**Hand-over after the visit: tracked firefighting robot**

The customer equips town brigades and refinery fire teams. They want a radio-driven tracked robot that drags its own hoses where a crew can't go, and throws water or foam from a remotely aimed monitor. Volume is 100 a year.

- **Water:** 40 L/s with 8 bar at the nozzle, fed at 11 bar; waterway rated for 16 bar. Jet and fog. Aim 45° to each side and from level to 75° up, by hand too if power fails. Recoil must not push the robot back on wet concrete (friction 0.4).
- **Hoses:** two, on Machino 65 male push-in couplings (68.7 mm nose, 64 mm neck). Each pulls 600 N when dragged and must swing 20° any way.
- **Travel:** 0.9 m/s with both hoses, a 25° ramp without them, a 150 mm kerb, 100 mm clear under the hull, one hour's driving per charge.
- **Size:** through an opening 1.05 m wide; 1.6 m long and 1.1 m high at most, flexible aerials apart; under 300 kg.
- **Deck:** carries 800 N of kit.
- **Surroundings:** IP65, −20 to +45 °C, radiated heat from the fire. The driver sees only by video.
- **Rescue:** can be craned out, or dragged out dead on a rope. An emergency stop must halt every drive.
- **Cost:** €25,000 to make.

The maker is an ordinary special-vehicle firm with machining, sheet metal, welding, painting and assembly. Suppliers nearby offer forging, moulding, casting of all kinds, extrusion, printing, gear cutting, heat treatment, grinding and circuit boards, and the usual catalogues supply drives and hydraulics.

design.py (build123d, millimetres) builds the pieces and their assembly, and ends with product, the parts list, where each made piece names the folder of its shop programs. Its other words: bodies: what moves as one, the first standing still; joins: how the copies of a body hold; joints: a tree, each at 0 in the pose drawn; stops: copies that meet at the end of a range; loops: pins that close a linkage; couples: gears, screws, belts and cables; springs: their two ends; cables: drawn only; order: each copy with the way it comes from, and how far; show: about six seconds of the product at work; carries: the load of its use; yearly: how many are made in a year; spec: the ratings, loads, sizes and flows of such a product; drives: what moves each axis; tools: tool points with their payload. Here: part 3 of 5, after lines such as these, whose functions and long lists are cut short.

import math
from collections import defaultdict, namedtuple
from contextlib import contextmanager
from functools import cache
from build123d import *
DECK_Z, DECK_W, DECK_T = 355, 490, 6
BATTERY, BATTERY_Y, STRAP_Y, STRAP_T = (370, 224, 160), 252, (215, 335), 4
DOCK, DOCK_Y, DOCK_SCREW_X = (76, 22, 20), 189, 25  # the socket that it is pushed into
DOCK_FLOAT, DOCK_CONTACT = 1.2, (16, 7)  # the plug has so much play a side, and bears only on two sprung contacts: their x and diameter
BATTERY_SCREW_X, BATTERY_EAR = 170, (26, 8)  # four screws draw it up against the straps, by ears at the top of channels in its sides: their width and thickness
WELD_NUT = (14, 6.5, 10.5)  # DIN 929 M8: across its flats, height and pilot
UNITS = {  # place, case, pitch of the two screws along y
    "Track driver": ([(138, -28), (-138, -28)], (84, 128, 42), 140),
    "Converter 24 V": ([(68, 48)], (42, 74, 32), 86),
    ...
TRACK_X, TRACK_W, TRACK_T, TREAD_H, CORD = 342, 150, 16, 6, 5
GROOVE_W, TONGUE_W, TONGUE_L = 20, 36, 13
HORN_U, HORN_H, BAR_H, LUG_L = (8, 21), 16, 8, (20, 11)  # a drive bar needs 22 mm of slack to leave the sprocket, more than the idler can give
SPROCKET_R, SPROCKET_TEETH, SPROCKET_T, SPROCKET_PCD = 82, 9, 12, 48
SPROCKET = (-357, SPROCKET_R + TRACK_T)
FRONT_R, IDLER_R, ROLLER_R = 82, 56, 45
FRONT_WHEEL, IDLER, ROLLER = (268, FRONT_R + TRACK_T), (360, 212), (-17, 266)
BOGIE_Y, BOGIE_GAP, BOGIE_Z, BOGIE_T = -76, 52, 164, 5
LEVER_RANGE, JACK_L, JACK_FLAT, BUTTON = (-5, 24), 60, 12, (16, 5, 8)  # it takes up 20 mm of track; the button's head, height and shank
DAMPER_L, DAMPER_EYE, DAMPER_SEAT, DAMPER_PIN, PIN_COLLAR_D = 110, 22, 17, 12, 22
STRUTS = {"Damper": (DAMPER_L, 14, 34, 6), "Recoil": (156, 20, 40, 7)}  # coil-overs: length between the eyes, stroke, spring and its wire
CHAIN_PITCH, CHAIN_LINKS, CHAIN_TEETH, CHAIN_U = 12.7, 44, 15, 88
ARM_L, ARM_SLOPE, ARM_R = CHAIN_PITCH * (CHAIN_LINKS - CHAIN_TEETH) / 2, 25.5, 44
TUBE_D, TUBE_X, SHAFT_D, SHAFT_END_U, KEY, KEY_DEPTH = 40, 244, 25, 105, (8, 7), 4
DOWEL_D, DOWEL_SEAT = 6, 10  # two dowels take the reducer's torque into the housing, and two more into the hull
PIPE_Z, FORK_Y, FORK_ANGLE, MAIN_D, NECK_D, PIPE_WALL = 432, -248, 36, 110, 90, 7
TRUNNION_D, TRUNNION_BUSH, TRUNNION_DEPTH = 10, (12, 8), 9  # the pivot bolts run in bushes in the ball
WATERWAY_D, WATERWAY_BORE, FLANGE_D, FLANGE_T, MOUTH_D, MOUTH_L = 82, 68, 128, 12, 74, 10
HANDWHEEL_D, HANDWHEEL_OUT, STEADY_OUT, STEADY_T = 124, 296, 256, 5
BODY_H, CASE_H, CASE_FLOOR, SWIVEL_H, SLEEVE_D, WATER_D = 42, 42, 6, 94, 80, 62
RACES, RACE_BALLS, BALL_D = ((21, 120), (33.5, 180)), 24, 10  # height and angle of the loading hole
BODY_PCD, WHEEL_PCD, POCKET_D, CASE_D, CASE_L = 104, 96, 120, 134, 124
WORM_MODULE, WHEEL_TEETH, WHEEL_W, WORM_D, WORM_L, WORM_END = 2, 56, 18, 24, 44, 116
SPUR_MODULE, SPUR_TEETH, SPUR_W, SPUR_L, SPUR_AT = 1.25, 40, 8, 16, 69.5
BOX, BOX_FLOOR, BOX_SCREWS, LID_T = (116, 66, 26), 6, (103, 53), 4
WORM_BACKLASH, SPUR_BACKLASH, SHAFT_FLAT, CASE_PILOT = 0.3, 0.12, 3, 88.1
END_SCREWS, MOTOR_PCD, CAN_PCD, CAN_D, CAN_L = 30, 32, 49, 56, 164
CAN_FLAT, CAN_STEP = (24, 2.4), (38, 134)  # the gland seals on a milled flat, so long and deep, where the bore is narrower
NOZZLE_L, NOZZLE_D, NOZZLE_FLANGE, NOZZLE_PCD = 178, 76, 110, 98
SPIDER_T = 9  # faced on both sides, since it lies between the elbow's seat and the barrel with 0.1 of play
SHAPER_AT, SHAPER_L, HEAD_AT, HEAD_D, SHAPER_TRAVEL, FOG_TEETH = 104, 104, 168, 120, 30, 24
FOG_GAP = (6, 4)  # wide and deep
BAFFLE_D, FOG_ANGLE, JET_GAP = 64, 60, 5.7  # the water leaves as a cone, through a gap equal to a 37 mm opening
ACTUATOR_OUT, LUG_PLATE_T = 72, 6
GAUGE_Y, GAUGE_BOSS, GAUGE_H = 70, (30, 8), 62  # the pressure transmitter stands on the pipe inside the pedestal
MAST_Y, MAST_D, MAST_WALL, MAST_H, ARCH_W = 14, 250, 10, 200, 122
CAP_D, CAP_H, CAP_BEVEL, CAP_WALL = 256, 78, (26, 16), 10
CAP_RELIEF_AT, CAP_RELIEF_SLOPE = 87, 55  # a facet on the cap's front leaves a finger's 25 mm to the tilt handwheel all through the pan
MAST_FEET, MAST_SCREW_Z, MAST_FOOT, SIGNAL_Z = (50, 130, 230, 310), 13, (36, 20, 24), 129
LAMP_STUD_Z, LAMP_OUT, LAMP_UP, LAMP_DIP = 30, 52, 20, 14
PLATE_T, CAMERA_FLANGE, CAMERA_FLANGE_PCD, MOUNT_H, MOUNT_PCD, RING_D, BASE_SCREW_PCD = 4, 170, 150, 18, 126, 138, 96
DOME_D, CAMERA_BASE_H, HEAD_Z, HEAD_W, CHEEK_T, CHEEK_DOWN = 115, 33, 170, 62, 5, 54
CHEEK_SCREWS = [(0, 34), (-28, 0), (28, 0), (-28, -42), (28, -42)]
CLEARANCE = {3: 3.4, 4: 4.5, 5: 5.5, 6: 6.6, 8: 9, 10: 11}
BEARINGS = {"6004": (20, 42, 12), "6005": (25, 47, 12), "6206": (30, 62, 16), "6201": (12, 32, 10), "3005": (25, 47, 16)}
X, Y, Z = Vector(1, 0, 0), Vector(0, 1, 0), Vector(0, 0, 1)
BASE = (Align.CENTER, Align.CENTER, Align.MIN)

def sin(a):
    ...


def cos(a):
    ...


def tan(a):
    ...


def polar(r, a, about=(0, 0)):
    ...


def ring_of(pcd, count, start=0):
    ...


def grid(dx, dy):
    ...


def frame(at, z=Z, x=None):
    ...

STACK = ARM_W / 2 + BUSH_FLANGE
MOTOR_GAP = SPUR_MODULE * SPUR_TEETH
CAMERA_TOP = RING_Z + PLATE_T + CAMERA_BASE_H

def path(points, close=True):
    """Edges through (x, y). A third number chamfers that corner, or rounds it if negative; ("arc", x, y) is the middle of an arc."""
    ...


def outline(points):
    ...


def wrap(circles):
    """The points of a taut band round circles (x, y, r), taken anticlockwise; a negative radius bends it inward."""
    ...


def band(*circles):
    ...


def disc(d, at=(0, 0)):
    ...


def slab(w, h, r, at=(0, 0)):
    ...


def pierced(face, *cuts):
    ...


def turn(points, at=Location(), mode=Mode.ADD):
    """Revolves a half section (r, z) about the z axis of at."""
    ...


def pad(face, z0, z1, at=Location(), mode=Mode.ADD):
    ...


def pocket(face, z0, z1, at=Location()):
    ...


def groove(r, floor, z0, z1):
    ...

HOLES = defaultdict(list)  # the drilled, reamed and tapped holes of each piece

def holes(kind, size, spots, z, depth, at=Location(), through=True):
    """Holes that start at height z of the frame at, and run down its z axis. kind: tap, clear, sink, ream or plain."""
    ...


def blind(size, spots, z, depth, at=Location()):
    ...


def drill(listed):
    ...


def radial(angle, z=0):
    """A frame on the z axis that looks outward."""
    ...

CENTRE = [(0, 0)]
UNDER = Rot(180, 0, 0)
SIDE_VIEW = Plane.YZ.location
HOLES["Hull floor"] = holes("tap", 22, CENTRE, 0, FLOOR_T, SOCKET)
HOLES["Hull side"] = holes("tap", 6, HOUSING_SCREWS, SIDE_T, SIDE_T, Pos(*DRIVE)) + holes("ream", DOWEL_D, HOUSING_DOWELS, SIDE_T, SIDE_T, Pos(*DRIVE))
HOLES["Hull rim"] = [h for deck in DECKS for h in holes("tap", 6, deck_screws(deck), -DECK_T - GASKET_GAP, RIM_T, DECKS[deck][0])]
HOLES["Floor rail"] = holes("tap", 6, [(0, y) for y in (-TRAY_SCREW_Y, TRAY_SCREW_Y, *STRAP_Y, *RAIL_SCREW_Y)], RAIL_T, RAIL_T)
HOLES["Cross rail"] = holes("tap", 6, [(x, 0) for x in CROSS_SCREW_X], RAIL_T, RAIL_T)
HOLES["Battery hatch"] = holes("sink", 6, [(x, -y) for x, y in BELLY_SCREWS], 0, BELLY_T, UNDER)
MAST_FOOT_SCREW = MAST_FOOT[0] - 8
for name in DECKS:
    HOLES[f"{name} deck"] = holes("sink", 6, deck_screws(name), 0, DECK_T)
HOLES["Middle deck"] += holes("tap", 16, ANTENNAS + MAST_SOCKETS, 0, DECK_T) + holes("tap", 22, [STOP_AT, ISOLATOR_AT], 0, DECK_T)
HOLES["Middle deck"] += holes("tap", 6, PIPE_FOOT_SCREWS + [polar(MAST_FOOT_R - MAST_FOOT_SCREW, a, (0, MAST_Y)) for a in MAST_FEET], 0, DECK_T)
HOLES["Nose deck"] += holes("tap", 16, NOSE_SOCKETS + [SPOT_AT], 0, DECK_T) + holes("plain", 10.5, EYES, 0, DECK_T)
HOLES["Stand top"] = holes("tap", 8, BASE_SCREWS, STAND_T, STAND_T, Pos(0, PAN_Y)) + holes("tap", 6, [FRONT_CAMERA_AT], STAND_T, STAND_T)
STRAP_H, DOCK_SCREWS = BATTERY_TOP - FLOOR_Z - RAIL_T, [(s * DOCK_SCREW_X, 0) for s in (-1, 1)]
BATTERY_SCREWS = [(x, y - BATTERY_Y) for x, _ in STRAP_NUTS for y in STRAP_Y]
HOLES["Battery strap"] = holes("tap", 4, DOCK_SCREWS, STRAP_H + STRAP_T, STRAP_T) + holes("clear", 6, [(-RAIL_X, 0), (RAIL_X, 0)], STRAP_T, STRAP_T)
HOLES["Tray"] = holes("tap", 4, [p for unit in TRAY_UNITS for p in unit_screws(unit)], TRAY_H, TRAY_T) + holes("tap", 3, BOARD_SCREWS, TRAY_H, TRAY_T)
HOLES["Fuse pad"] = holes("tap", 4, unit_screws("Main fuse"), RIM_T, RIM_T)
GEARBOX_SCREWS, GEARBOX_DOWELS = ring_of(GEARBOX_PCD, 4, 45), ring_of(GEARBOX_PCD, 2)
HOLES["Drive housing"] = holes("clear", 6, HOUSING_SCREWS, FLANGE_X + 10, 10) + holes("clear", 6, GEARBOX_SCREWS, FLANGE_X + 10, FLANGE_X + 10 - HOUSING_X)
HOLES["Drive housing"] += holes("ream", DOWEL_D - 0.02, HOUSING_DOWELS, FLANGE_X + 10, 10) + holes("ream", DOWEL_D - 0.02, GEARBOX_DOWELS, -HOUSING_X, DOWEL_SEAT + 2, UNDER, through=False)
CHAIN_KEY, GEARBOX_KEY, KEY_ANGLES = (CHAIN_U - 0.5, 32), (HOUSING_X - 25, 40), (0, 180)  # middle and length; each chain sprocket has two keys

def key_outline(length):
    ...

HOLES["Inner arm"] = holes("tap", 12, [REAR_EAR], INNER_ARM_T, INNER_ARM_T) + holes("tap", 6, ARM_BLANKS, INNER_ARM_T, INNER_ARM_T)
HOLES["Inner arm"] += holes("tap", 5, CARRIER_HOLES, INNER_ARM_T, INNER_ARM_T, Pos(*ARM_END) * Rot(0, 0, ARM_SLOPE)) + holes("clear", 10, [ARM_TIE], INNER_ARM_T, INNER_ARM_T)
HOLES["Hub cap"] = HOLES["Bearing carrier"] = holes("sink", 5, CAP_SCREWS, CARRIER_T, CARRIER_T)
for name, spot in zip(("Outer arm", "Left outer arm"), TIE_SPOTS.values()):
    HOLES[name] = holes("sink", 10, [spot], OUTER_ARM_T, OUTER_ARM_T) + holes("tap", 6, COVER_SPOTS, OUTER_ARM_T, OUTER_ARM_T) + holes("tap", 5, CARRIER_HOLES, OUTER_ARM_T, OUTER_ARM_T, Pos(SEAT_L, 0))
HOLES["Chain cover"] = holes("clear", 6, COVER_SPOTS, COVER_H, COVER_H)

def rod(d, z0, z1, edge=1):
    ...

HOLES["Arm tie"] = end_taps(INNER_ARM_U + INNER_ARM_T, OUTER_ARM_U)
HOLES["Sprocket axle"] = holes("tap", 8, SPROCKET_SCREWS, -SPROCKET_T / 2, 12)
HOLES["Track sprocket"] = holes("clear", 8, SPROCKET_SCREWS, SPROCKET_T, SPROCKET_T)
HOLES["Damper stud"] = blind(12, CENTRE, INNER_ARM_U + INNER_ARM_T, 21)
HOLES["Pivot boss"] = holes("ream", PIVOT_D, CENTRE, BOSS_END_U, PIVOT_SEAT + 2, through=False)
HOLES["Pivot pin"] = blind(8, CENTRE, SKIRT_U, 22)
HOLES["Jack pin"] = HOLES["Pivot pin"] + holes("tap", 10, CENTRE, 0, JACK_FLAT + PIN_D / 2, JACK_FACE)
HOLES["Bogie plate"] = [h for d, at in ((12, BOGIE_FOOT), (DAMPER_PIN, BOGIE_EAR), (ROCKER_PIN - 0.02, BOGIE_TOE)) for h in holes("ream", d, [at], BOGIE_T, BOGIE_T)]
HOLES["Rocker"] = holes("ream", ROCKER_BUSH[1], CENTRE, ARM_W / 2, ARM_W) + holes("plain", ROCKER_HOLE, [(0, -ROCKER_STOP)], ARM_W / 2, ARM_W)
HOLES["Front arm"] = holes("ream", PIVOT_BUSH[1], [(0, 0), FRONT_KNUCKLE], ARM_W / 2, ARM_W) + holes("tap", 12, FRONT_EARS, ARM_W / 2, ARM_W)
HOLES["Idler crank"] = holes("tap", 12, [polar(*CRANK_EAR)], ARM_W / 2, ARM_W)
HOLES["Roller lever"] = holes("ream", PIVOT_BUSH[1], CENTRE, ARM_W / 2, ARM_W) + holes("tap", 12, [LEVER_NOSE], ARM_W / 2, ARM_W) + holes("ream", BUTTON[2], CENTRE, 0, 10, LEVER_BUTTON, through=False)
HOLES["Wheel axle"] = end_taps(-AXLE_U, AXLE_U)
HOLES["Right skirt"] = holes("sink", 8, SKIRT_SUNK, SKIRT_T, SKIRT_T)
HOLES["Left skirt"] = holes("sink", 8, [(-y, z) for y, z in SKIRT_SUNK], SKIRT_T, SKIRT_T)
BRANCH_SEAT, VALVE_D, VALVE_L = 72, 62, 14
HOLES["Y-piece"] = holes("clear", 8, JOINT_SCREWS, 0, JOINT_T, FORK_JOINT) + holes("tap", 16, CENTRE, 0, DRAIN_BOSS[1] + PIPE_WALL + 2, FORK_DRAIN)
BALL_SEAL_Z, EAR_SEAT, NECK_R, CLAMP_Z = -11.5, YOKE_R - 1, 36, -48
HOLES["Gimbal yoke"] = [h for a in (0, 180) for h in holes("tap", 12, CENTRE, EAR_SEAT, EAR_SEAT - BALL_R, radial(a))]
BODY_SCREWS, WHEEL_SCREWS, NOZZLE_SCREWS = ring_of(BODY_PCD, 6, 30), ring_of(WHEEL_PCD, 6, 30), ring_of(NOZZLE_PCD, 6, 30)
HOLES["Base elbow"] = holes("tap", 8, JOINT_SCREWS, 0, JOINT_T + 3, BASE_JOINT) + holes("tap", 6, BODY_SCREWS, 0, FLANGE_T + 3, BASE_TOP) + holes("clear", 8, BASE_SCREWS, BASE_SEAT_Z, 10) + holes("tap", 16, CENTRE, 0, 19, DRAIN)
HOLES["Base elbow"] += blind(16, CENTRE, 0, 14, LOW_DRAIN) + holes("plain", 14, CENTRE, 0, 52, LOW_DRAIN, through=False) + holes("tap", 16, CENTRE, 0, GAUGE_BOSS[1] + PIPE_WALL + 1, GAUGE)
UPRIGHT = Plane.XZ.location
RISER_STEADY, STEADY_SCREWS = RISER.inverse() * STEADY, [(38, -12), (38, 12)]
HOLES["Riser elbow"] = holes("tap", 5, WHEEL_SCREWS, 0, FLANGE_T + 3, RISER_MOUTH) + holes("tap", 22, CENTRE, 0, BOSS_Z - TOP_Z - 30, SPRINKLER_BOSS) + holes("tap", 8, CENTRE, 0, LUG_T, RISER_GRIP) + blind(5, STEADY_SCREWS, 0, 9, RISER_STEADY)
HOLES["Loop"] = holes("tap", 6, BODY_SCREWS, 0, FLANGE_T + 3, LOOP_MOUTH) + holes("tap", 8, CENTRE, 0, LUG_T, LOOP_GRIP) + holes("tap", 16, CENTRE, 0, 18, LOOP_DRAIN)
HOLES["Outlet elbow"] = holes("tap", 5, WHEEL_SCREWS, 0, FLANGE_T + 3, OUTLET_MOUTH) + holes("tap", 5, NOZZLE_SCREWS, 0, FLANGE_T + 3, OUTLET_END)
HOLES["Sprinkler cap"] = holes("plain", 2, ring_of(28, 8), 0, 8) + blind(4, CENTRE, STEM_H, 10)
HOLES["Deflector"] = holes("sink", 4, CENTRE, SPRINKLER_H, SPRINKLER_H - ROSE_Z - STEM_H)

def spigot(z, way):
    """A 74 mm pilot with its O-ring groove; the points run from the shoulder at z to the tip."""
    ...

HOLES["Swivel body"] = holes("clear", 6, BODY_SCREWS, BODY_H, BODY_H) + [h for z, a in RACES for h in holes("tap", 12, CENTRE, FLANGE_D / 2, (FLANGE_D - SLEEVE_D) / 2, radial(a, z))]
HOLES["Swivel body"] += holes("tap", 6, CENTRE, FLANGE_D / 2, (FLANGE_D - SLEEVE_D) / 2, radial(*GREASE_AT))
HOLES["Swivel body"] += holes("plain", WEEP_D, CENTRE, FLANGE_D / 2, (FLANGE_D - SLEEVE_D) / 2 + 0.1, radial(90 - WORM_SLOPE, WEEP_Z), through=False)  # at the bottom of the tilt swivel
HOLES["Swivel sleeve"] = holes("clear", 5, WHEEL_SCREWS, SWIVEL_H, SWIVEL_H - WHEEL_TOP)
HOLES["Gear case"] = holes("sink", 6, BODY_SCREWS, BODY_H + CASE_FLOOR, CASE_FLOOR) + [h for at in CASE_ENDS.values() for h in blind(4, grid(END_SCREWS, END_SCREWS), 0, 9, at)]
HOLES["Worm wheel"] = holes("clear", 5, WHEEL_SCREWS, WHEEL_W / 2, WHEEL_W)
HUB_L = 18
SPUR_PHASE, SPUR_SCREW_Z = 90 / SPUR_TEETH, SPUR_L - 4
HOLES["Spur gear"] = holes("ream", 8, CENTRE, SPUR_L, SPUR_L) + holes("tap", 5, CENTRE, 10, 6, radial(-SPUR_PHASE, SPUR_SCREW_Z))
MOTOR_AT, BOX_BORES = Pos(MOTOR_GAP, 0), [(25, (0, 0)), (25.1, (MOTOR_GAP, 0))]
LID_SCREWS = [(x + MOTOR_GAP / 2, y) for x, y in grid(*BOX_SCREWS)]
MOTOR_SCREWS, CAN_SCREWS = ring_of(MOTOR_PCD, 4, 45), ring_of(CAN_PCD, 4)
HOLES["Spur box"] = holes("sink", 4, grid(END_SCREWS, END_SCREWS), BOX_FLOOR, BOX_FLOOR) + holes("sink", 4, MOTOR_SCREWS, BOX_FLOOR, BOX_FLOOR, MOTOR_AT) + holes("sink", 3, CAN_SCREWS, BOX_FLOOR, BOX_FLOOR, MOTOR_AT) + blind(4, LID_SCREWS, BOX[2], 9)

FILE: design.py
KEY_HOLES = [Pos(MOTOR_GAP / 2, 0) * radial(a, SPUR_AT - CASE_L / 2 + SPUR_SCREW_Z) * Pos(0, 0, BOX[0] / 2) for a in (180, 0)]  # a straight key reaches the gears' set screws through these
HOLES["Spur box"] += [h for at in KEY_HOLES for h in holes("tap", 8, CENTRE, 0, 5, at)]


def spur_box_outline():
    return slab(*BOX[:2], 8, (MOTOR_GAP / 2, 0))


def spur_room():
    return band((0, 0, 29), (MOTOR_GAP, 0, 29))


@cache
def make_spur_box():
    with BuildPart() as box:
        pad(spur_box_outline(), 0, BOX[2])
        pocket(spur_room(), BOX_FLOOR, BOX[2])
        for d, at in BOX_BORES:
            pocket(disc(d, at), 0, BOX_FLOOR)
        drill(HOLES["Spur box"])
    return box.part


HOLES["Spur lid"] = holes("ream", 12, CENTRE, LID_T, LID_T)


@cache
def make_spur_lid():
    with BuildPart() as lid:
        pad(spur_box_outline(), 0, LID_T)
        with Locations(*LID_SCREWS):
            Hole(CLEARANCE[4] / 2)
        drill(HOLES["Spur lid"])
    return lid.part


CAN_GLAND = radial(90, CAN_L - 19) * Pos(0, 0, CAN_D / 2 - CAN_FLAT[1])
HOLES["Motor can"] = blind(3, CAN_SCREWS, 0, 7, UNDER) + holes("tap", 16, CENTRE, 0, 8, CAN_GLAND) + holes("plain", 5, ring_of(MOTOR_PCD, 4), CAN_L - 1, 2.5, through=False)


def can_flat():
    return slab(CAN_FLAT[0], 44, 8.5)


@cache
def make_motor_can():
    r, (neck, step) = CAN_D / 2, CAN_STEP
    with BuildPart() as can:
        turn([(21.3, 0, 0.5), (r, 0, 0.5), (r, CAN_L, 2), (r - 7, CAN_L), (r - 8, CAN_L - 1), (0, CAN_L - 1), (0, CAN_L - 8), (neck / 2, CAN_L - 8), (neck / 2, step), (21.3, step)], Rot(0, 0, 45))
        pocket(can_flat(), 0, CAN_FLAT[1] + 1, CAN_GLAND)
        drill(HOLES["Motor can"])
    return can.part


def flatted(d=8.1, flat=3.05):
    y = math.sqrt(d * d / 4 - flat**2)
    return outline([(flat, y), ("arc", -d / 2, 0), (flat, -y)])


CRANK_AT, CRANK_ANGLE = 40, 240


@cache
def make_handwheel():
    r = HANDWHEEL_D / 2 - 6.5
    with BuildPart() as wheel:
        turn([(r - 1, HUB_L + 3.5), ("arc", r - 6.5, HUB_L - 3), (r - 1, HUB_L - 9.5), (r + 1, HUB_L - 9.5), ("arc", r + 6.5, HUB_L - 3), (r + 1, HUB_L + 3.5)], Rot(0, 0, CRANK_ANGLE + 90))
        pad(slab(2 * r - 1, 26, 1), HUB_L - 7, HUB_L, Rot(0, 0, CRANK_ANGLE))
        turn(rod(24, 0, HUB_L - 2))
        turn([(0, HUB_L - 4), (6, HUB_L - 4), (6, HUB_L + 6), (9, HUB_L + 20, -3), (9, HUB_L + 30, -2), (5, HUB_L + 30), (5, HUB_L + 20), (0, HUB_L + 20)], Pos(*polar(CRANK_AT, CRANK_ANGLE)))
        pocket(flatted(), 0, HUB_L)
    return wheel.part


SHAFT_FROM = WORM_END - 16
HOLES["Handwheel shaft"] = holes("tap", 5, CENTRE, 9, 5, radial(0, SHAFT_FROM + 8)) + blind(4, CENTRE, HANDWHEEL_OUT + HUB_L, 8) + holes("ream", 8, CENTRE, -SHAFT_FROM, 19, UNDER, through=False)
HOLES["Worm"] = blind(4, CENTRE, WORM_END, 8)


def handwheel_shaft_section():
    end = HANDWHEEL_OUT + HUB_L
    return [(0, SHAFT_FROM), (9, SHAFT_FROM, 0.5), (9, SHAFT_FROM + 24), (5.98, SHAFT_FROM + 27), (5.98, HANDWHEEL_OUT, 0.5), (3.99, HANDWHEEL_OUT), (3.99, end, 0.5), (0, end)]


@cache
def make_handwheel_shaft():
    with BuildPart() as shaft:
        turn(handwheel_shaft_section(), Rot(0, 0, 90))
        pocket(slab(4, 10, 0.5, (SHAFT_FLAT + 2, 0)), HANDWHEEL_OUT, HANDWHEEL_OUT + HUB_L)
        drill(HOLES["Handwheel shaft"])
    return shaft.part


HOLES["Steady plate"] = holes("ream", 14, CENTRE, STEADY_T, STEADY_T)


@cache
def make_steady_plate():
    with BuildPart() as plate:
        pad(band((0, 0, 15), *[(*p, 8) for p in STEADY_SCREWS]), 0, STEADY_T)
        with Locations(*STEADY_SCREWS):
            Hole(3.3)  # oversize, to set the bush in line with the worm
        drill(HOLES["Steady plate"])
    return plate.part


# Nozzle
HOLES["Nozzle barrel"] = holes("clear", 5, NOZZLE_SCREWS, 10, 10)
BARREL_SEAL_Z, LUG_SCREWS = SHAPER_AT + 26, [NOZZLE_SCREWS[0], NOZZLE_SCREWS[-1]]


def flare(r, gap=0):
    """A point of the barrel's conical mouth, or of the baffle that faces it across a gap."""
    return (r, NOZZLE_L - (NOZZLE_D / 2 - 2 - r) / tan(FOG_ANGLE) + gap / sin(FOG_ANGLE))


@cache
def make_nozzle_barrel():
    r = NOZZLE_D / 2
    with BuildPart() as barrel:
        turn([*spigot(0, -1)[::-1], (NOZZLE_FLANGE / 2, 0, 0.5), (NOZZLE_FLANGE / 2, 10, 1), (r, 10, -2), *groove(r, r - 2.3, BARREL_SEAL_Z - 2, BARREL_SEAL_Z + 2), (r, NOZZLE_L, 1), flare(r - 2), flare(WATER_D / 2)])
        drill(HOLES["Nozzle barrel"])
    return barrel.part


HOLES["Stream shaper"] = blind(5, LUG_SCREWS, -HEAD_AT, 12, UNDER)


def shaper_section():
    bore, r, end = NOZZLE_D / 2 + 0.1, HEAD_D / 2, SHAPER_AT + SHAPER_L
    return [(bore, SHAPER_AT, 1), (43, SHAPER_AT, 1), (43, HEAD_AT), (r, HEAD_AT, 1), *groove(r, r - 1.5, HEAD_AT + 16, HEAD_AT + 19), (r, end, 1.5), (bore + 8, end), (bore, end - 8)]


@cache
def make_stream_shaper():
    with BuildPart() as shaper:
        turn(shaper_section())
        with Locations((0, 0, SHAPER_AT + SHAPER_L)), PolarLocations(HEAD_D / 2 - 8, FOG_TEETH):
            Box(32, FOG_GAP[0], 2 * FOG_GAP[1], mode=Mode.SUBTRACT)  # gaps between the fog teeth
        drill(HOLES["Stream shaper"])
    return shaper.part


HOLES["Baffle"] = blind(8, CENTRE, MOUTH_L, 18, UNDER)


@cache
def make_baffle():
    r = BAFFLE_D / 2
    with BuildPart() as baffle:
        turn([(0, -MOUTH_L), (11, -MOUTH_L, 0.5), (*flare(11, JET_GAP), -12), flare(r, JET_GAP), (r, NOZZLE_L + 8, 1), (r - 8, NOZZLE_L + 12), (0, NOZZLE_L + 12)])
        drill(HOLES["Baffle"])
    return baffle.part


@cache
def make_spider():
    window = outline([(*polar(15, -43), -2), (*polar(WATER_D / 2 + 0.5, -54), -2), (*polar(WATER_D / 2 + 2, -18), -20), (*polar(WATER_D / 2 + 2, 18), -20), (*polar(WATER_D / 2 + 0.5, 54), -2), (*polar(15, 43), -2)])
    with BuildPart() as spider:
        pad(pierced(disc(MOUTH_D - 0.4), disc(CLEARANCE[8]), *[Rot(0, 0, a) * window for a in (0, 120, 240)]), 0, SPIDER_T)
    return spider.part


@cache
def make_actuator_lug():
    with BuildPart() as plate:
        pad(pierced(band((*LUG_SCREWS[1], 7), (ACTUATOR_OUT, 0, 13), (*LUG_SCREWS[0], 7)), disc(87)), 0, LUG_PLATE_T)
        with Locations(*LUG_SCREWS):
            Hole(CLEARANCE[5] / 2)
        with Locations((ACTUATOR_OUT, 0)):
            Hole(CLEARANCE[6] / 2)
    return plate.part


# Pedestal
HOLES["Pedestal"] = [h for a in MAST_FEET for h in holes("clear", 6, CENTRE, MAST_D / 2, MAST_WALL, radial(a, MAST_SCREW_Z))] + holes("tap", 16, CENTRE, MAST_D / 2, MAST_WALL, radial(0, SIGNAL_Z))
MAST_COUNTERBORE = (14, 6.5)


def arch_line():
    """Seen from outside: x runs up the pedestal. The notch at the crown passes two cables."""
    z, r = PIPE_Z - DECK_Z, ARCH_W / 2
    return [(-20, r), (z, r), ("arc", *polar(r, 55, (z, 0))), polar(r, 20, (z, 0)), ("arc", z + r + 18, 0), polar(r, -20, (z, 0)), ("arc", *polar(r, -55, (z, 0))), (z, -r), (-20, -r)]


@cache
def make_pedestal():
    with BuildPart() as tube:
        pad(pierced(disc(MAST_D), disc(MAST_D - 2 * MAST_WALL)), 0, MAST_H, Rot(0, 0, 90))
        pocket(outline(arch_line()), -MAST_D, MAST_D, radial(90))
        for a in MAST_FEET:
            pocket(disc(MAST_COUNTERBORE[0]), MAST_D / 2 - MAST_COUNTERBORE[1], MAST_D, radial(a, MAST_SCREW_Z))
        drill(HOLES["Pedestal"])
    return tube.part


FLANGE_SCREWS = ring_of(CAMERA_FLANGE_PCD, 4, -6)
LAMP_SEAT = radial(-90, LAMP_STUD_Z) * Pos(0, 0, CAP_D / 2)
HOLES["Pedestal cap"] = holes("tap", 5, FLANGE_SCREWS, CAP_H, CAP_WALL) + holes("tap", 10, CENTRE, 0, 20, LAMP_SEAT)


CAP_FACET, CAP_FACET_SIZE = Pos(0, CAP_RELIEF_AT, CAP_H) * Rot(-CAP_RELIEF_SLOPE, 0, 0) * Pos(0, 35), (180, 80)


@cache
def make_pedestal_cap():
    r, inner = CAP_D / 2, MAST_D / 2 - MAST_WALL - 0.3
    with BuildPart() as cap:
        turn([(inner - 6, -6), (inner, -6, 1), (inner, 0), (r, 0, 2), (r, CAP_H - CAP_BEVEL[1]), (r - CAP_BEVEL[0], CAP_H), (0, CAP_H), (0, CAP_H - CAP_WALL), (CAP_RELIEF_AT - 1, CAP_H - CAP_WALL), (inner - 6, CAP_H - CAP_WALL - 32)], Rot(0, 0, 45))
        pocket(slab(*CAP_FACET_SIZE, 1), 0, 30, CAP_FACET)
        drill(HOLES["Pedestal cap"])
    return cap.part


HOLES["Pedestal foot"] = holes("clear", 6, [(-MAST_FOOT_SCREW, 0)], MAST_FOOT[2], MAST_FOOT[2]) + blind(6, CENTRE, 0, 14, radial(0, MAST_SCREW_Z))


@cache
def make_pedestal_foot():
    with BuildPart() as foot:
        Box(*MAST_FOOT, align=(Align.MAX, Align.CENTER, Align.MIN))
        drill(HOLES["Pedestal foot"])
    return foot.part


# Camera
MOUNTS, CAMERA_BASE_SCREWS = ring_of(MOUNT_PCD, 4, 34), ring_of(BASE_SCREW_PCD, 4, 45)
HOLES["Camera flange"] = holes("tap", 4, MOUNTS, PLATE_T, PLATE_T)
HOLES["Camera ring"] = holes("sink", 4, [(x, -y) for x, y in CAMERA_BASE_SCREWS], 0, PLATE_T, UNDER)


@cache
def make_camera_flange():
    with BuildPart() as plate:
        Cylinder(CAMERA_FLANGE / 2, PLATE_T, align=BASE)
        with Locations(*FLANGE_SCREWS):
            Hole(CLEARANCE[5] / 2)
        drill(HOLES["Camera flange"])
    return plate.part


@cache
def make_camera_ring():
    with BuildPart() as plate:
        Cylinder(RING_D / 2, PLATE_T, align=BASE)
        with Locations(*MOUNTS):
            Hole(CLEARANCE[4] / 2)
        drill(HOLES["Camera ring"])
    return plate.part


# Standard parts
SCREWS = {"Cap screw": "ISO4762", "Flush screw": "ISO10642", "Painted flush screw": "ISO10642", "Hex bolt": "ISO4017", "Button screw": "ISO7380", "Set screw": "ISO4026"}
SOCKET_HEAD, HEX_HEAD = {3: 5.5, 4: 7, 5: 8.5, 6: 10, 8: 13, 10: 16, 12: 18}, {6: (10, 4), 8: (13, 5.3), 10: (16, 6.4), 12: (18, 7.5)}


def hexagon(flats):
    return outline(ring_of(flats / cos(30), 6))


@cache
def make_screw(kind, d, length):
    r, tip = d / 2, [(0, -length), (d / 2, -length, min(0.12 * d, 0.6))]
    with BuildPart() as screw:
        if SCREWS[kind] == "ISO4017":
            turn([*tip, (r, 0), (0, 0)])
            pad(hexagon(HEX_HEAD[d][0]), 0, HEX_HEAD[d][1])
        else:
            head = {"ISO4762": [(r, 0), (SOCKET_HEAD[d] / 2, 0), (SOCKET_HEAD[d] / 2, d, d / 10), (0, d)], "ISO10642": [(r, -0.62 * d), (1.12 * d, 0), (0, 0)], "ISO4026": [(r, 0), (0, 0)],
                    "ISO7380": [(r, 0), (0.95 * d, 0), ("arc", 0.72 * d, 0.36 * d), (0.39 * d, 0.55 * d), (0, 0.55 * d)]}[SCREWS[kind]]
            turn(tip + head)
            pocket(hexagon(d * (0.8 if kind == "Cap screw" else 0.5 if kind == "Set screw" else 0.62)), head[-1][1] - 0.45 * d, head[-1][1])
    return screw.part


@cache
def make_shoulder_screw(d, length):
    """ISO 7379."""
    thread, tip = d - 2, -length - 1.5 * d + 2
    with BuildPart() as screw:
        turn([(0, tip), (thread / 2, tip, 0.6), (thread / 2, -length), (d / 2 - 0.02, -length), (d / 2 - 0.02, 0), (d / 2 + 3, 0), (d / 2 + 3, d - 3, 0.8), (0, d - 3)])
        pocket(hexagon(d / 2), 3, d)
    return screw.part


PIVOT_WASHER = 1.5


@cache
def make_pivot_bolt():
    r = TRUNNION_D / 2 - 0.02
    with BuildPart() as bolt:
        turn([(0, -21.5), (r, -21.5, 0.5), (r, -12.5), (6, -12.5), (6, 0), (0, 0)])
        pad(hexagon(HEX_HEAD[12][0]), 0, 5)
    return bolt.part


@cache
def make_nut(d, height):
    with BuildPart() as nut:
        pad(pierced(hexagon(HEX_HEAD[d][0]), disc(d)), 0, height)
    return nut.part


@cache
def make_weld_nut():
    flats, high, pilot = WELD_NUT
    with BuildPart() as nut:
        pad(hexagon(flats), 0, high)
        pad(disc(pilot), -0.8, 0)
        Hole(4)
    return nut.part


@cache
def make_dowel(d, length):
    with BuildPart() as pin:
        turn(rod(d, 0, length, 0.3))
    return pin.part


@cache
def make_ring(bore, d, height):
    with BuildPart() as ring:
        pad(pierced(disc(d), disc(bore)), 0, height)
    return ring.part


@cache
def make_bearing_ring(size, inner):
    bore, d, width = BEARINGS[size]
    split = bore + 0.32 * (d - bore)
    return make_ring(bore, split, width) if inner else make_ring(split + 0.1, d, width)


@cache
def make_circlip(bore, d, t):
    with BuildPart() as clip:
        pad(pierced(disc(d), disc(bore), slab(d, 6, 1, (d / 2, 0))), 0, t)
    return clip.part


@cache
def make_o_ring(bore):
    with BuildPart() as ring:
        Torus(bore / 2 + 1.5, 1.5)
    return ring.part


@cache
def make_race_ball():
    with BuildPart() as ball:
        Sphere(BALL_D / 2)
    return ball.part


@cache
def make_flanged_bush(bore, d, length, collar, t):
    with BuildPart() as bush:
        turn([(bore / 2, t - length), (d / 2, t - length, 0.3), (d / 2, 0), (collar / 2, 0), (collar / 2, t), (bore / 2, t)])
    return bush.part


@cache
def make_key(length):
    with BuildPart() as key:
        pad(key_outline(length), 0, KEY[1])
    return key.part


def keyed_bore(angles=(0,)):
    return (disc(SHAFT_D) + [Rot(0, 0, a) * slab(10, KEY[0], 0.1, (SHAFT_D / 2 + 3.3 - 5, 0)) for a in angles]).face()


@cache
def make_clevis_pin():
    r, clip = DAMPER_PIN / 2 - 0.02, -2 * (STACK + BOGIE_T) - 0.2
    with BuildPart() as pin:
        turn([(0, clip - 3.5), (r, clip - 3.5, 0.8), *groove(r, 5.75, clip - 1.1, clip), (r, -BOGIE_T), (r + 0.04, 1 - BOGIE_T), (r + 0.04, 0), (8, 0), (8, 3, 0.8), (0, 3)])
    return pin.part


@cache
def make_rest_button():
    head, high, shank = BUTTON
    with BuildPart() as button:
        turn([(0, -8), (shank / 2 + 0.015, -8, 0.6), (shank / 2 + 0.015, 0), (head / 2, 0), (head / 2, high, 0.5), (0, high)])
    return button.part


@cache
def make_shaft_seal():
    with BuildPart() as seal:
        turn([(23.5, 0), (23.5, 7), (15, 7), (16.5, 5), (15, 2), (17, 1), (18, 5), (21.5, 5), (21.5, 0)])
    return seal.part


@cache
def make_worm_seal():
    with BuildPart() as seal:
        turn([(6, 0), (6, 3), (4.6, 3), (3.9, 0.8), (4.5, 0.6), (5, 2), (5.3, 2), (5.3, 0)])
    return seal.part


PLUG_H = 38


@cache
def make_deck_socket():
    with BuildPart() as socket:
        turn(rod(16, -1, DECK_T + 9))
        pad(hexagon(19), -3, 0)
    return socket.part


@cache
def make_deck_plug():
    with BuildPart() as plug:
        turn([(0, 9), (8, 9), (8, 0), (10, 0, 0.5), (10, 14, 0.5), (8.5, 14), (8.5, PLUG_H - 10), (5, PLUG_H), (0, PLUG_H)])
    return plug.part


@cache
def make_hex_plug(d, length, flats, high):
    with BuildPart() as plug:
        turn(rod(d, -length, 1, 0.6))
        pad(hexagon(flats), 0, high)
    return plug.part


@cache
def make_grease_nipple():
    with BuildPart() as nipple:
        turn([(0, -5), (3, -5), (3, 3), (2, 4), (2, 6), ("arc", 3.2, 8), (1.5, 10), (0, 10)])
        pad(hexagon(7), 0, 3)
    return nipple.part


@cache
def make_eye_bolt():
    with BuildPart() as eye:
        turn([(0, -17), (5, -17, 0.6), (5, 0), (12.5, 0), (12.5, 4), (6, 8), (0, 8)])
        with Locations(Pos(0, 0, 22) * Rot(90, 0, 0) * Rot(0, 0, 90)):
            Torus(17.5, 5)
    return eye.part


# Bought units of the running gear
def track_line(out):
    return wrap([(*SPROCKET, SPROCKET_R + out), (*FRONT_WHEEL, FRONT_R + out), (*IDLER, IDLER_R + out), (*ROLLER, ROLLER_R + out)])


LUG_PHASE = 191.5  # a drive bar lies at this angle on the sprocket


@cache
def make_track():
    cord, w = path(track_line(CORD)), TRACK_W / 2
    count = round(cord.length / (2 * math.pi * (SPROCKET_R + CORD) / SPROCKET_TEETH))
    first = math.radians(LUG_PHASE - 90 - math.degrees(math.atan2(ROLLER[1] - SPROCKET[1], ROLLER[0] - SPROCKET[0]) - math.asin((SPROCKET_R - ROLLER_R) / math.dist(ROLLER, SPROCKET)))) * (SPROCKET_R + CORD)
    stations = [(first / cord.length + k / count) % 1 for k in range(count)]
    frames = [frame(cord @ u, (cord % u).cross(Z), cord % u) for u in stations]  # z looks outward, x along the track
    g, t = GROOVE_W / 2, TONGUE_W / 2
    tread_gap = outline([(-g, -w - 1), (g, -w - 1), (g, -t), (g + 5, -t), (g + 5, t), (g, t), (g, w + 1), (-g, w + 1), (-g, t), (TONGUE_L - g, t), (TONGUE_L - g, -t), (-g, -t)])
    with BuildPart() as lug_part:
        pad(outline([(-LUG_L[0] / 2, 3 - CORD), (-LUG_L[1] / 2, -CORD - HORN_H), (LUG_L[1] / 2, -CORD - HORN_H), (LUG_L[0] / 2, 3 - CORD)]), -HORN_U[1], HORN_U[1], UPRIGHT)
        pocket(slab(40, 2 * HORN_U[0], 1), -40, -CORD - BAR_H)
    with BuildPart() as track:
        pad(outline(track_line(TRACK_T)), -w, w)
        chamfer(track.edges().group_by(Axis.Z)[0] + track.edges().group_by(Axis.Z)[-1], TREAD_H - 0.5)
        pocket(outline(track_line(0)), -w, w)
        add([Solid.extrude(at * Pos(0, 0, TRACK_T - TREAD_H - CORD) * tread_gap, Plane(at).z_dir * 10) for at in frames], mode=Mode.SUBTRACT)
        add([at * lug_part.part for at in frames])
    return track.part


CHAIN_R = CHAIN_PITCH / 2 / sin(180 / CHAIN_TEETH)
CHAIN_ROLLER, CHAIN_HUB_L, CHAIN_TOOTH_W, CHAIN_ROWS = 8.51, 34, 7, (-6.96, 6.96)


@cache
def make_chain():
    run, half, step = ARM_L / CHAIN_PITCH, CHAIN_LINKS // 2, 360 / CHAIN_TEETH
    pins = [(k * CHAIN_PITCH, CHAIN_R) if k < run else polar(CHAIN_R, 90 - (k - run) * step, (ARM_L, 0)) for k in range(half)]
    pins += [(ARM_L - x, -y) for x, y in pins]
    plates = pierced(*[band((0, 0, CHAIN_R + r), (ARM_L, 0, CHAIN_R + r)) for r in (5.9, -5.9)])
    with BuildPart() as chain:
        pad(plates, -14.3, 14.3)
        for z in CHAIN_ROWS:
            pocket(plates, z - 3.9, z + 3.9)
        with Locations(*pins):
            Cylinder(CHAIN_ROLLER / 2, 24)
            Cylinder(2.2, 31)
    return chain.part


@cache
def make_chain_sprocket():
    step, seat, tip, w = 360 / CHAIN_TEETH, 0.505 * CHAIN_ROLLER, 33.1, CHAIN_TOOTH_W / 2
    gaps = [[polar(tip, a - 10.5), polar(seat, a + 180 + 67, polar(CHAIN_R, a)), ("arc", *polar(CHAIN_R - seat, a)), polar(seat, a + 180 - 67, polar(CHAIN_R, a)), polar(tip, a + 10.5)] for a in (k * step for k in range(CHAIN_TEETH))]
    with BuildPart() as sprocket:
        turn(rod(45, -CHAIN_HUB_L / 2, CHAIN_HUB_L / 2))
        for z in CHAIN_ROWS:
            pad(outline(sum(gaps, [])), z - w, z + w)
        pocket(keyed_bore(KEY_ANGLES), -CHAIN_HUB_L, CHAIN_HUB_L)
        pocket(disc(6), 0, 30, radial(90))
    return sprocket.part


@cache
def make_wear_strip():
    with BuildPart() as tape:
        pad(slab(160, 32, 1), 0, 1.5)
    return tape.part


REDUCER, REDUCER_L, MOTOR_W, MOTOR_L, BRAKE_L = 96, 90, 86, 130, 50
MOTOR_FACE = frame((REDUCER_L, 0, -REDUCER / 2), X, Y)
MOTOR_BOLTS = ring_of(100, 4, 45)

@cache
def make_reducer_case():
    with BuildPart() as case:
        pad(slab(REDUCER, REDUCER, 10), -REDUCER, 0)
        turn([(27, -1), (30.98, -1), (30.98, 4, 0.5), (27, 4)])
        turn([(0, -44), (45, -44), *groove(45, 44, -30, -28), (45, -12), (0, -12)], MOTOR_FACE)
        pad(slab(90, 90, 6), -12, 0, MOTOR_FACE)
        turn([(0, 1), (19.1, 1), (19.1, -6), (24.1, -6), (24.1, -90), (0, -90)], mode=Mode.SUBTRACT)
        turn([(0, 1), (35, 1), (35, -4), (15.1, -4), *groove(15.1, 20.1, -11.9, -24.1), (15.1, -REDUCER_L), (0, -REDUCER_L)], MOTOR_FACE, Mode.SUBTRACT)
        for at in GEARBOX_SCREWS:
            pocket(disc(6, at), -20, 0)
        for at in GEARBOX_DOWELS:
            pocket(disc(DOWEL_D + 0.02, at), -DOWEL_SEAT - 2, 0)
        for at in MOTOR_BOLTS:
            pocket(disc(6, at), -12, 0, MOTOR_FACE)
    return case.part


@cache
def make_reducer_output():
    with BuildPart() as hub:
        turn([(0, -89.9), (24, -89.9), (24, -6.1), (19, -6.1), (19, 0), (0, 0)])
        pocket(keyed_bore(), -52, 0)
    return hub.part


@cache
def make_reducer_input():
    with BuildPart() as hub:
        turn([(0, 25 - REDUCER_L), (15, 25 - REDUCER_L), *groove(15, 20, -24, -12), (15, -5), (9.5, -5), (9.5, -32), (0, -32)])
        pocket(slab(6, 6, 0.1, (9.3, 0)), -32, 0)
    return hub.part


@cache
def make_track_motor():
    with BuildPart() as motor:
        pad(slab(MOTOR_W, MOTOR_W, 6), 0, 8)
        pad(outline([(i * MOTOR_W / 2, j * MOTOR_W / 2, 24) for i, j in ((-1, -1), (1, -1), (1, 1), (-1, 1))]), 8, MOTOR_L)
        turn(rod(69.96, -3, 1, 0.5))
        for a in (0, 90, 180, 270):
            for y in (-10, 0, 10):
                pocket(slab(6, 4, 1, (MOTOR_W / 2, y)), 16, MOTOR_L - 8, Rot(0, 0, a))  # cooling ribs
        turn([(0, -4), (9.6, -4), (9.6, 18), (24.1, 18), (24.1, MOTOR_L - 18), (7.1, MOTOR_L - 18), (7.1, MOTOR_L), (0, MOTOR_L)], mode=Mode.SUBTRACT)
        for at in MOTOR_BOLTS:
            pocket(disc(CLEARANCE[6], at), 0, 8)
    return motor.part


@cache
def make_track_rotor():
    with BuildPart() as rotor:
        turn([(0, -30), (9.5, -30, 1), (9.5, 18.1), (23.7, 18.1), (23.7, MOTOR_L - 18.1), (7, MOTOR_L - 18.1), (7, MOTOR_L + 12), (30, MOTOR_L + 12), (30, MOTOR_L + 17), (0, MOTOR_L + 17)])
        pad(slab(6, 6, 0.1, (9, 0)), -29, -7)  # 6 x 6 key
    return rotor.part


@cache
def make_track_brake():
    with BuildPart() as brake:
        turn([(7.1, 0), (41, 0), *groove(41, 40, 34, 36), (41, BRAKE_L, 3), (0, BRAKE_L), (0, 17.3), (31, 17.3), (31, 11.7), (7.1, 11.7)], Pos(0, 0, MOTOR_L))
    return brake.part


def damper_eye(z):
    pad(pierced(disc(22), disc(DAMPER_PIN)), 0.1 - DAMPER_EYE / 2, DAMPER_EYE / 2 - 0.1, frame((0, 0, z), X))


PISTON_FLOOR = 30


@cache
def make_strut_body(kind):
    _, stroke, coil, _ = STRUTS[kind]
    top = PISTON_FLOOR + stroke + 14
    with BuildPart() as body:
        turn([(0, 7), (7, 7), *groove(7, coil / 2, DAMPER_SEAT - 3, DAMPER_SEAT)[:3], (9, DAMPER_SEAT), (9, top + 10, 1), (3.55, top + 10), (3.55, top), (7.05, top), (7.05, PISTON_FLOOR), (0, PISTON_FLOOR)])
        damper_eye(0)
    return body.part


@cache
def make_strut_rod(kind):
    length, stroke, coil, _ = STRUTS[kind]
    seat, piston = length - DAMPER_SEAT, PISTON_FLOOR + stroke
    with BuildPart() as part:
        turn([(0, piston), (7, piston), (7, piston + 8), (3.5, piston + 8), (3.5, seat - 4), (9, seat - 4), (9, seat), (coil / 2, seat), (coil / 2, seat + 3), (7, seat + 3), (7, length - 7), (0, length - 7)])
        damper_eye(length)
    return part.part


@cache
def make_strut_spring(kind, sag=0):
    length, _, coil, wire = STRUTS[kind]
    return make_ring(coil - 2 * wire, coil, length - sag - 2 * DAMPER_SEAT)


# Bought units of the monitor and the inlet
@cache
def make_gearmotor_case():
    with BuildPart() as case:
        turn([(4.1, 2.5), (12.5, 2.5), (12.5, 0), (21, 0, 0.4), *groove(21, 20.4, -49, -50), (21, -117, 1), (18.8, -117), (18.8, -131), (0, -131), (0, -8), (4.1, -8)])
        for at in MOTOR_SCREWS:
            pocket(disc(4, at), -8, 0)
    return case.part


@cache
def make_gearmotor_shaft():
    with BuildPart() as shaft:
        turn(rod(8, -8, 22, 0.4))
        pocket(slab(4, 10, 0.5, (SHAFT_FLAT + 2, 0)), 6, 22)
    return shaft.part


@cache
def make_encoder_case():
    with BuildPart() as case:
        turn([(10, 0), (21, 0), (21, 38, 2), (0, 38), (0, 18), (6.1, 18), (6.1, 1), (10, 1)])
        for at in grid(END_SCREWS, END_SCREWS):
            pocket(disc(8, at), 0, 38)
        pad(pierced(slab(40, 40, 3), disc(30), *[disc(CLEARANCE[4], at) for at in grid(END_SCREWS, END_SCREWS)]), 0, 4)
    return case.part


@cache
def make_encoder_hub():
    with BuildPart() as hub:
        pad(pierced(disc(12), flatted(8, 3.02)), 0, 17.9)
    return hub.part


VALVE_H = 78


@cache
def make_sprinkler_valve():
    with BuildPart() as valve:
        turn([(7, -12), (11, -12, 1), (11, 0), (15, 0), (15, VALVE_H - 1), (7, VALVE_H - 1)])
        pad(hexagon(34), 0, 13)
        pad(hexagon(34), VALVE_H - 16, VALVE_H)
        turn([(0, -20), (18, -20, 4), (22, 14), (26, 14), (26, 26, 2), (12, 28), (12, 34), (0, 34)], frame((0, 0, VALVE_H / 2), -Y))
        for at in ring_of(46, 4, 45):
            turn([(0, 8), (5.5, 8), (5.5, 26), (3.5, 26), (3.5, 30, 0.6), (0, 30)], frame((0, 0, VALVE_H / 2), -Y, X) * Pos(*at))  # ears and screws of the bonnet
        turn([(0, -12), (7, -12), (7, VALVE_H - 14), (11, VALVE_H - 14), (11, VALVE_H), (0, VALVE_H)], mode=Mode.SUBTRACT)
        turn([(0, 33), (7, 33), (7, 84), (5, 84), (5, 93, 1), (0, 93)], frame((0, 0, VALVE_H / 2), -Y))
        pad(hexagon(17), 84, 90, frame((0, 0, VALVE_H / 2), -Y))
    return valve.part


@cache
def make_valve_coil():
    with BuildPart() as coil:
        pad(pierced(slab(42, 38, 4), disc(14)), 34, 84, frame((0, 0, VALVE_H / 2), -Y, X))
        pad(slab(30, 30, 3, (-35, 0)), 44, 74, frame((0, 0, VALVE_H / 2), -Y, X))  # DIN 43650 plug
    return coil.part


ACTUATOR_L, ACTUATOR_ROD = 112, HEAD_AT - 2 * LUG_PLATE_T - 10


@cache
def make_actuator_case():
    with BuildPart() as case:
        turn([(0, 12), (3, 12), (3, 0), (17, 0, 1), (17, 62), (22, 62, 1), *groove(22, 21, 84, 86), (22, ACTUATOR_L, 3), (6.05, ACTUATOR_L), (6.05, ACTUATOR_L - 30 - SHAPER_TRAVEL), (0, ACTUATOR_L - 30 - SHAPER_TRAVEL)])
    return case.part


@cache
def make_actuator_rod():
    with BuildPart() as part:
        turn([(0, ACTUATOR_L - 30), (6, ACTUATOR_L - 30), (6, ACTUATOR_ROD), (3, ACTUATOR_ROD), (3, ACTUATOR_ROD - 12), (0, ACTUATOR_ROD - 12)])
    return part.part


PAN_PLATE = (22, 96, 1)  # on top of the pan's spur box, beside the handwheel


@cache
def make_pan_plate():
    with BuildPart() as plate:
        pad(slab(*PAN_PLATE[:2], 2), 0, PAN_PLATE[2])
    return plate.part


FLAP_HINGE, FLAP_OPEN = (0, 24.5, 3.5), 60


@cache
def make_check_seat():
    with BuildPart() as seat:
        turn([(27.5, 0), (VALVE_D / 2 - 0.05, 0, 0.5), (VALVE_D / 2 - 0.05, VALVE_L), (22.5, VALVE_L), (22.5, 9), (27.5, 9)])
        pad(disc(2), -14, 14, frame(FLAP_HINGE, X))
    return seat.part


@cache
def make_check_flap():
    with BuildPart() as flap:
        pad(disc(48), 6, 9)
        pad(slab(8, 5, 1, (0, 21)), 3.5, 8)
        pad(disc(5), -4, 4, frame(FLAP_HINGE, X))
        pocket(disc(2.1), -5, 5, frame(FLAP_HINGE, X))
    return flap.part


@cache
def make_neck_clamp():
    with BuildPart() as clamp:
        pad(disc(2 * NECK_R + 1.6), 0, 12)
        pad(slab(14, 20, 2, (NECK_R + 7, 0)), 0, 12)
        pocket(disc(2 * NECK_R), 0, 12)
        pocket(slab(20, 7, 0.5, (NECK_R + 6, 0)), 0, 12)
        turn([(0, -15), (2.5, -15), (2.5, 9), (4.2, 9), (4.2, 14, 0.6), (0, 14)], frame((NECK_R + 8.5, 0, 6), Y))
    return clamp.part


@cache
def make_drain_cock():
    with BuildPart() as cock:
        turn([(0, -12), (8, -12, 1), (8, 0), (11, 0), (11, 40, 2), (0, 40)])
        pad(hexagon(24), 0, 9)
        pad(hexagon(24), 30, 38)
        turn(rod(9, 0, 22), frame((0, 0, 20), Y))
        pad(slab(10, 40, 4, (0, 20)), 19, 25, frame((0, 0, 0), Y, X) * Rot(0, 0, 180))  # wing handle
    return cock.part


@cache
def make_pressure_transmitter():
    with BuildPart() as gauge:
        turn([(0, -12), (8, -12, 1), (8, 0), (10.5, 0), (10.5, GAUGE_H - 22, 1), (7.5, GAUGE_H - 22), (7.5, GAUGE_H - 6), (4.5, GAUGE_H), (0, GAUGE_H)])
        pad(hexagon(22), 0, 9)
    return gauge.part


# Bought units of the electrics
@cache
def make_battery():
    w, length, h = BATTERY
    with BuildPart() as battery:
        pad(slab(w, length, 6), 0, h)
        fillet(battery.edges().group_by(Axis.Z)[-1], 3)
        pocket(pierced(slab(w + 2, length + 2, 1), slab(w - 2, length - 2, 5)), h - 20, h - 18)
        pad(slab(DOCK[0] - 12, DOCK[1] - 8, 4, (0, DOCK_Y - BATTERY_Y)), h, h + 12)  # plug
        chamfer(battery.edges().group_by(Axis.Z)[-1], 3.5)
        for x, y in BATTERY_SCREWS:
            pocket(slab(2 * BATTERY_EAR[0], BATTERY_EAR[0], 6, (x + math.copysign(BATTERY_EAR[0] / 2, x), y)), 0, h - BATTERY_EAR[1])
            pocket(disc(CLEARANCE[8], (x, y)), 0, h)
    return battery.part


@cache
def make_battery_socket():
    w, length, h = DOCK
    at = (0, DOCK_Y - STRAP_Y[0])
    with BuildPart() as socket:
        pad(slab(w, length - 0.4, 3, at), 1 - STRAP_T, h - STRAP_T)
        pad(slab(w, 40, 3, (0, -8)), 0, 4.5)
        pocket(slab(w - 12 + 2 * DOCK_FLOAT, length - 8 + 2 * DOCK_FLOAT, 2, at), -STRAP_T, 13 - STRAP_T)
        for s in (-1, 1):
            pad(disc(DOCK_CONTACT[1], (s * DOCK_CONTACT[0], at[1])), 12 - STRAP_T, 13 - STRAP_T)
        with Locations(*DOCK_SCREWS):
            Hole(CLEARANCE[4] / 2)
    return socket.part


@cache
def make_unit(name):
    _, (w, length, h), pitch = UNITS[name]
    with BuildPart() as unit:
        pad(slab(w, pitch + 10, 3), 0, 3)
        pad(slab(w, length, 3), 3, h)
        for k in range(1, int(w // 8) * (name.startswith(("Track", "Converter")))):
            pocket(slab(4, length + 2, 0.5, (k * w / (w // 8) - w / 2, 0)), h - 7, h)  # cooling fins
        with Locations((0, pitch / 2), (0, -pitch / 2)):
            Hole(CLEARANCE[4] / 2)
    return unit.part


@cache
def make_emergency_stop():
    with BuildPart() as button:
        turn([(0, -38), (10, -38), (10, -10), (11, -10), (11, 0), (15, 0), (15, 8), (9, 10), (9, 18), (20, 18), (20, 26, -5), (0, 29)])
    return button.part


@cache
def make_isolator():
    with BuildPart() as switch:
        turn([(0, -42), (24, -42, 3), (24, 0), (11, 0), (11, 16), (8, 16), (8, 30), (0, 30)])
        pad(slab(20, 6, 2), 29, 42)
    return switch.part


@cache
def make_charging_socket():
    with BuildPart() as socket:
        turn([(0, -16), (11, -16, 1), (11, 0), (17, 0), (17, 3), (14, 3), (14, 14, 2), (0, 14)])
    return socket.part


@cache
def make_antenna_base():
    with BuildPart() as base:
        turn([(0, -12), (8, -12, 1), (8, 0), (13, 0), (13, 10, 1), (10.5, 10), (10.5, 66), (8, 70), (8, 112), (2.5, 134), (0, 134)])
    return base.part


@cache
def make_antenna_sleeve():
    with BuildPart() as whip:
        turn([(10.5, 10), (12, 10), (12, 62), (10.5, 62)])
    return whip.part


LOADING_COIL, FERRULE_L = (582, 616), 11


@cache
def make_tall_whip():
    low, high = LOADING_COIL
    with BuildPart() as whip:
        turn([(0, 134), (1.3, 134), *groove(1.3, 5.5, low, high), (1.3, high + FERRULE_L), (1, 900), (0, 900)])
    return whip.part


@cache
def make_coil_ferrule():
    with BuildPart() as ferrule:
        turn([(1.3, 0), (5.8, 0), (5.8, FERRULE_L - 3), (2.5, FERRULE_L), (1.3, FERRULE_L)])
    return ferrule.part


@cache
def make_short_whip():
    start, pitch, turns, r = 232, 12, 4, 6
    top = start + pitch * turns
    helix = Edge.make_helix(pitch, pitch * turns, r, center=(0, 0, start))
    with BuildPart() as whip:
        turn([(0, -12), (8, -12, 1), (8, 0), (13, 0), (13, 14, 2), (10, 18), (3, 140), (1.3, 144), (1.3, start + 2), (0, start + 2)])
        turn([(0, top - 2), (1.3, top - 2), (1.2, 490), (2.2, 492), (2.2, 498), (0, 500)])
        for z in (start, top):
            pad(disc(4.4), -2, r + 2.5, radial(0, z))
        add(Solid.sweep(Plane(helix @ 0, z_dir=helix % 0) * disc(2.6), Wire([helix]), is_frenet=True))
    return whip.part


WORK_LAMP = (90, 56, 62)
LAMP_HOUSING = frame((LAMP_UP, 0, LAMP_OUT), Y, (-sin(LAMP_DIP), 0, cos(LAMP_DIP)))  # x along the beam, y up
LAMP_FACE = LAMP_HOUSING * frame((WORK_LAMP[1] / 2, 0, 0), X, Z)


@cache
def make_work_lamp():
    w, deep, h = WORK_LAMP
    side = lambda out: outline([(deep / 2, -h / 2 + 6 - out), (deep / 2, h / 2 - 6 + out), ("arc", deep / 4, h / 2 - 1 + out), (0, h / 2 + out), ("arc", -deep / 2 - out, 0), (0, -h / 2 - out), ("arc", deep / 4, 1 - h / 2 - out)])
    with BuildPart() as lamp:
        pad(side(0), 5 - w / 2, w / 2 - 5, LAMP_HOUSING)
        for x in (10, 16, 22):
            pocket(slab(3, 14, 0.5, (x, h / 2 + 1)), -w / 2, w / 2, LAMP_HOUSING)  # cooling ribs
        for s in (-1, 1):
            pad(side(2), s * (w / 2 - 3) - 3, s * (w / 2 - 3) + 3, LAMP_HOUSING)
            for at in ((16, 21), (0, 25), (16, -21), (0, -25)):
                turn(rod(5, w / 2 - 1, w / 2 + 1.5, 0.6), LAMP_HOUSING * frame((*at, 0), Z * s))
        pocket(slab(w - 20, h - 26, 4), -8, 1, LAMP_FACE)
        turn([(0, -16), (5, -16, 0.6), (5, 0), (10, 0), (10, 6, 1), (7, 6), (7, LAMP_OUT - 14), (0, LAMP_OUT - 14)])
    return lamp.part


@cache
def make_work_lamp_lens():
    w, _, h = WORK_LAMP
    with BuildPart() as lens:
        pad(slab(w - 20, h - 26, 4), -8, -2, LAMP_FACE)
        for x in (-22, 0, 22):
            for y in (-9, 9):
                turn([(0, -5), (4, -7), (8.2, -2), (0, -2)], LAMP_FACE * Pos(x, y), Mode.SUBTRACT)  # six reflectors
    return lens.part


@cache
def make_spot_lamp():
    with BuildPart() as lamp:
        turn([(0, -10), (8, -10, 1), (8, 0), (21, 0), (21, 14, 2), (14, 16), (14, 30), (0, 30)])
        turn([(0, -36), (35, -36, -9), (35, 24), (37, 24), (37, 36, 2), (28, 36), (28, 33), (0, 33)], frame((8, 0, 58), X))
    return lamp.part


@cache
def make_front_camera():
    with BuildPart() as camera:
        turn([(0, -8), (3, -8), (3, 0), (13, 0), (13, 5), (6, 6), (6, 12), (0, 12)])
        turn([(0, -18), (19, -18, -6), (19, 22), (21, 22), (21, 36, 1), (15, 36), (15, 33), (0, 33)], frame((0, 0, 27), Y))
    return camera.part


SIGNAL_OUT = 27


@cache
def make_signal_post():
    with BuildPart() as post:
        turn([(0, -14), (8, -14, 1), (8, 0), (14, 0), (14, 6, 1), (8, 6), (8, SIGNAL_OUT - 10), (0, SIGNAL_OUT - 10)])
        turn(rod(32, -36, 32), frame((0, 0, SIGNAL_OUT), X))
    return post.part


@cache
def make_signal_cap():
    with BuildPart() as cap:
        turn([(0, 32), (13, 32), (13, 40), (10, 42), (10, 50), ("arc", 7, 57), (0, 60)], frame((0, 0, SIGNAL_OUT), X))
    return cap.part


# Bought units of the camera
@cache
def make_rubber_mount():
    with BuildPart() as mount:
        turn([(0, -PLATE_T), (2, -PLATE_T), (2, 0), (7.5, 0), (7.5, 2), ("arc", 6, MOUNT_H / 2), (7.5, MOUNT_H - 2), (7.5, MOUNT_H), (2, MOUNT_H), (2, MOUNT_H - 6), (0, MOUNT_H - 6)])
    return mount.part


CAMERA_SOCKET = radial(198, 17) * Pos(0, 0, DOME_D / 2)
HEAD = Pos(0, 0, HEAD_Z - CAMERA_TOP)
CHEEK_X = HEAD_W / 2 + 0.5
CHEEKS = {s: HEAD * frame((0, 0, 0), X * s, Y * s) for s in (1, -1)}
HEAD_R, HEAD_SEAM, WINDOW_D, WINDOW_Y, YOKE_BAND = DOME_D / 2 - 0.5, 22, 34, 52, 18


def pan_spindle(play=0):
    return [(0, -14 - play), (30 + play, -14 - play), (30 + play, play - 8), (20 + play, play - 8), (20 + play, 1), (0, 1)]


@cache
def make_camera_base():
    with BuildPart() as base:
        turn(rod(DOME_D, 0, CAMERA_BASE_H))
        turn(pan_spindle(0.05), Pos(0, 0, CAMERA_BASE_H), Mode.SUBTRACT)
        pocket(disc(16), -12, 1, CAMERA_SOCKET)
        for at in CAMERA_BASE_SCREWS:
            pocket(disc(4, at), 0, 10)
    return base.part


def dome():
    r, z = DOME_D / 2, HEAD_Z - CAMERA_TOP
    return [(0, 0.6), (r, 0.6), (r, z), ("arc", *polar(r, 45, (0, z))), (0, z + r)]


@cache
def make_camera_yoke():
    r, z = DOME_D / 2, HEAD_Z - CAMERA_TOP
    with BuildPart() as yoke:
        turn(dome(), Rot(0, 0, 45))
        turn(rod(DOME_D + 2, 0.6, YOKE_BAND, 0.8), Rot(0, 0, 45))
        turn(pan_spindle())
        pocket(band((0, z - 43, CHEEK_X), (0, z + r, CHEEK_X)), -r - 1, r + 1, UPRIGHT)  # the gap between the cheeks
        for at in CHEEKS.values():
            pocket(slab(130, 130, 1, (0, 65 - CHEEK_DOWN)), CHEEK_X + CHEEK_T, r + 1, at)
            pocket(disc(24.1), 0, r, at)
    return yoke.part


def cheek_seat(spot):
    """How far out the head of a cover's screw bears."""
    return math.sqrt((DOME_D / 2) ** 2 - spot[0] ** 2 - max(spot[1], 0) ** 2) - 4


@cache
def make_cheek_cover():
    with BuildPart() as cover:
        turn(dome(), CHEEKS[1].inverse() * Rot(0, 0, 180))
        pad(slab(130, 130, 1, (0, 65.4 - CHEEK_DOWN)), CHEEK_X + CHEEK_T, DOME_D, mode=Mode.INTERSECT)
        for spot in CHEEK_SCREWS:
            pocket(disc(7, spot), cheek_seat(spot), DOME_D)
    return cover.part


@cache
def make_cheek_screw():
    with BuildPart() as head:
        turn([(0, 0), (2.8, 0), (2.8, 2.4, 1), (0, 2.4)])
        pocket(hexagon(2), 1, 3)
    return head.part


AHEAD = frame((0, 0, 0), Y, -X)


@cache
def make_head_shell():
    w, end = HEAD_W / 2, CHEEK_X + CHEEK_T - 0.05
    rim, seam = math.sqrt(HEAD_R**2 - w**2), math.sqrt(HEAD_R**2 - HEAD_SEAM**2)
    with BuildPart() as shell:
        turn([(0, -end), (12, -end), (12, -w), (rim, -w), ("arc", HEAD_R, 0), (rim, w), (12, w), (12, end), (0, end)], SIDE_VIEW * Rot(0, 0, -90))
        pocket(pierced(disc(DOME_D), disc(2 * seam - 2)), HEAD_SEAM, HEAD_SEAM + 0.6, AHEAD)
        pocket(disc(WINDOW_D), WINDOW_Y - 2, HEAD_R, AHEAD)
        pocket(disc(9, (22, -16)), HEAD_R - 14, HEAD_R)  # well of the screw that closes it
    return shell.part


@cache
def make_camera_window():
    with BuildPart() as window:
        pad(disc(WINDOW_D), WINDOW_Y - 2, WINDOW_Y)
    return window.part
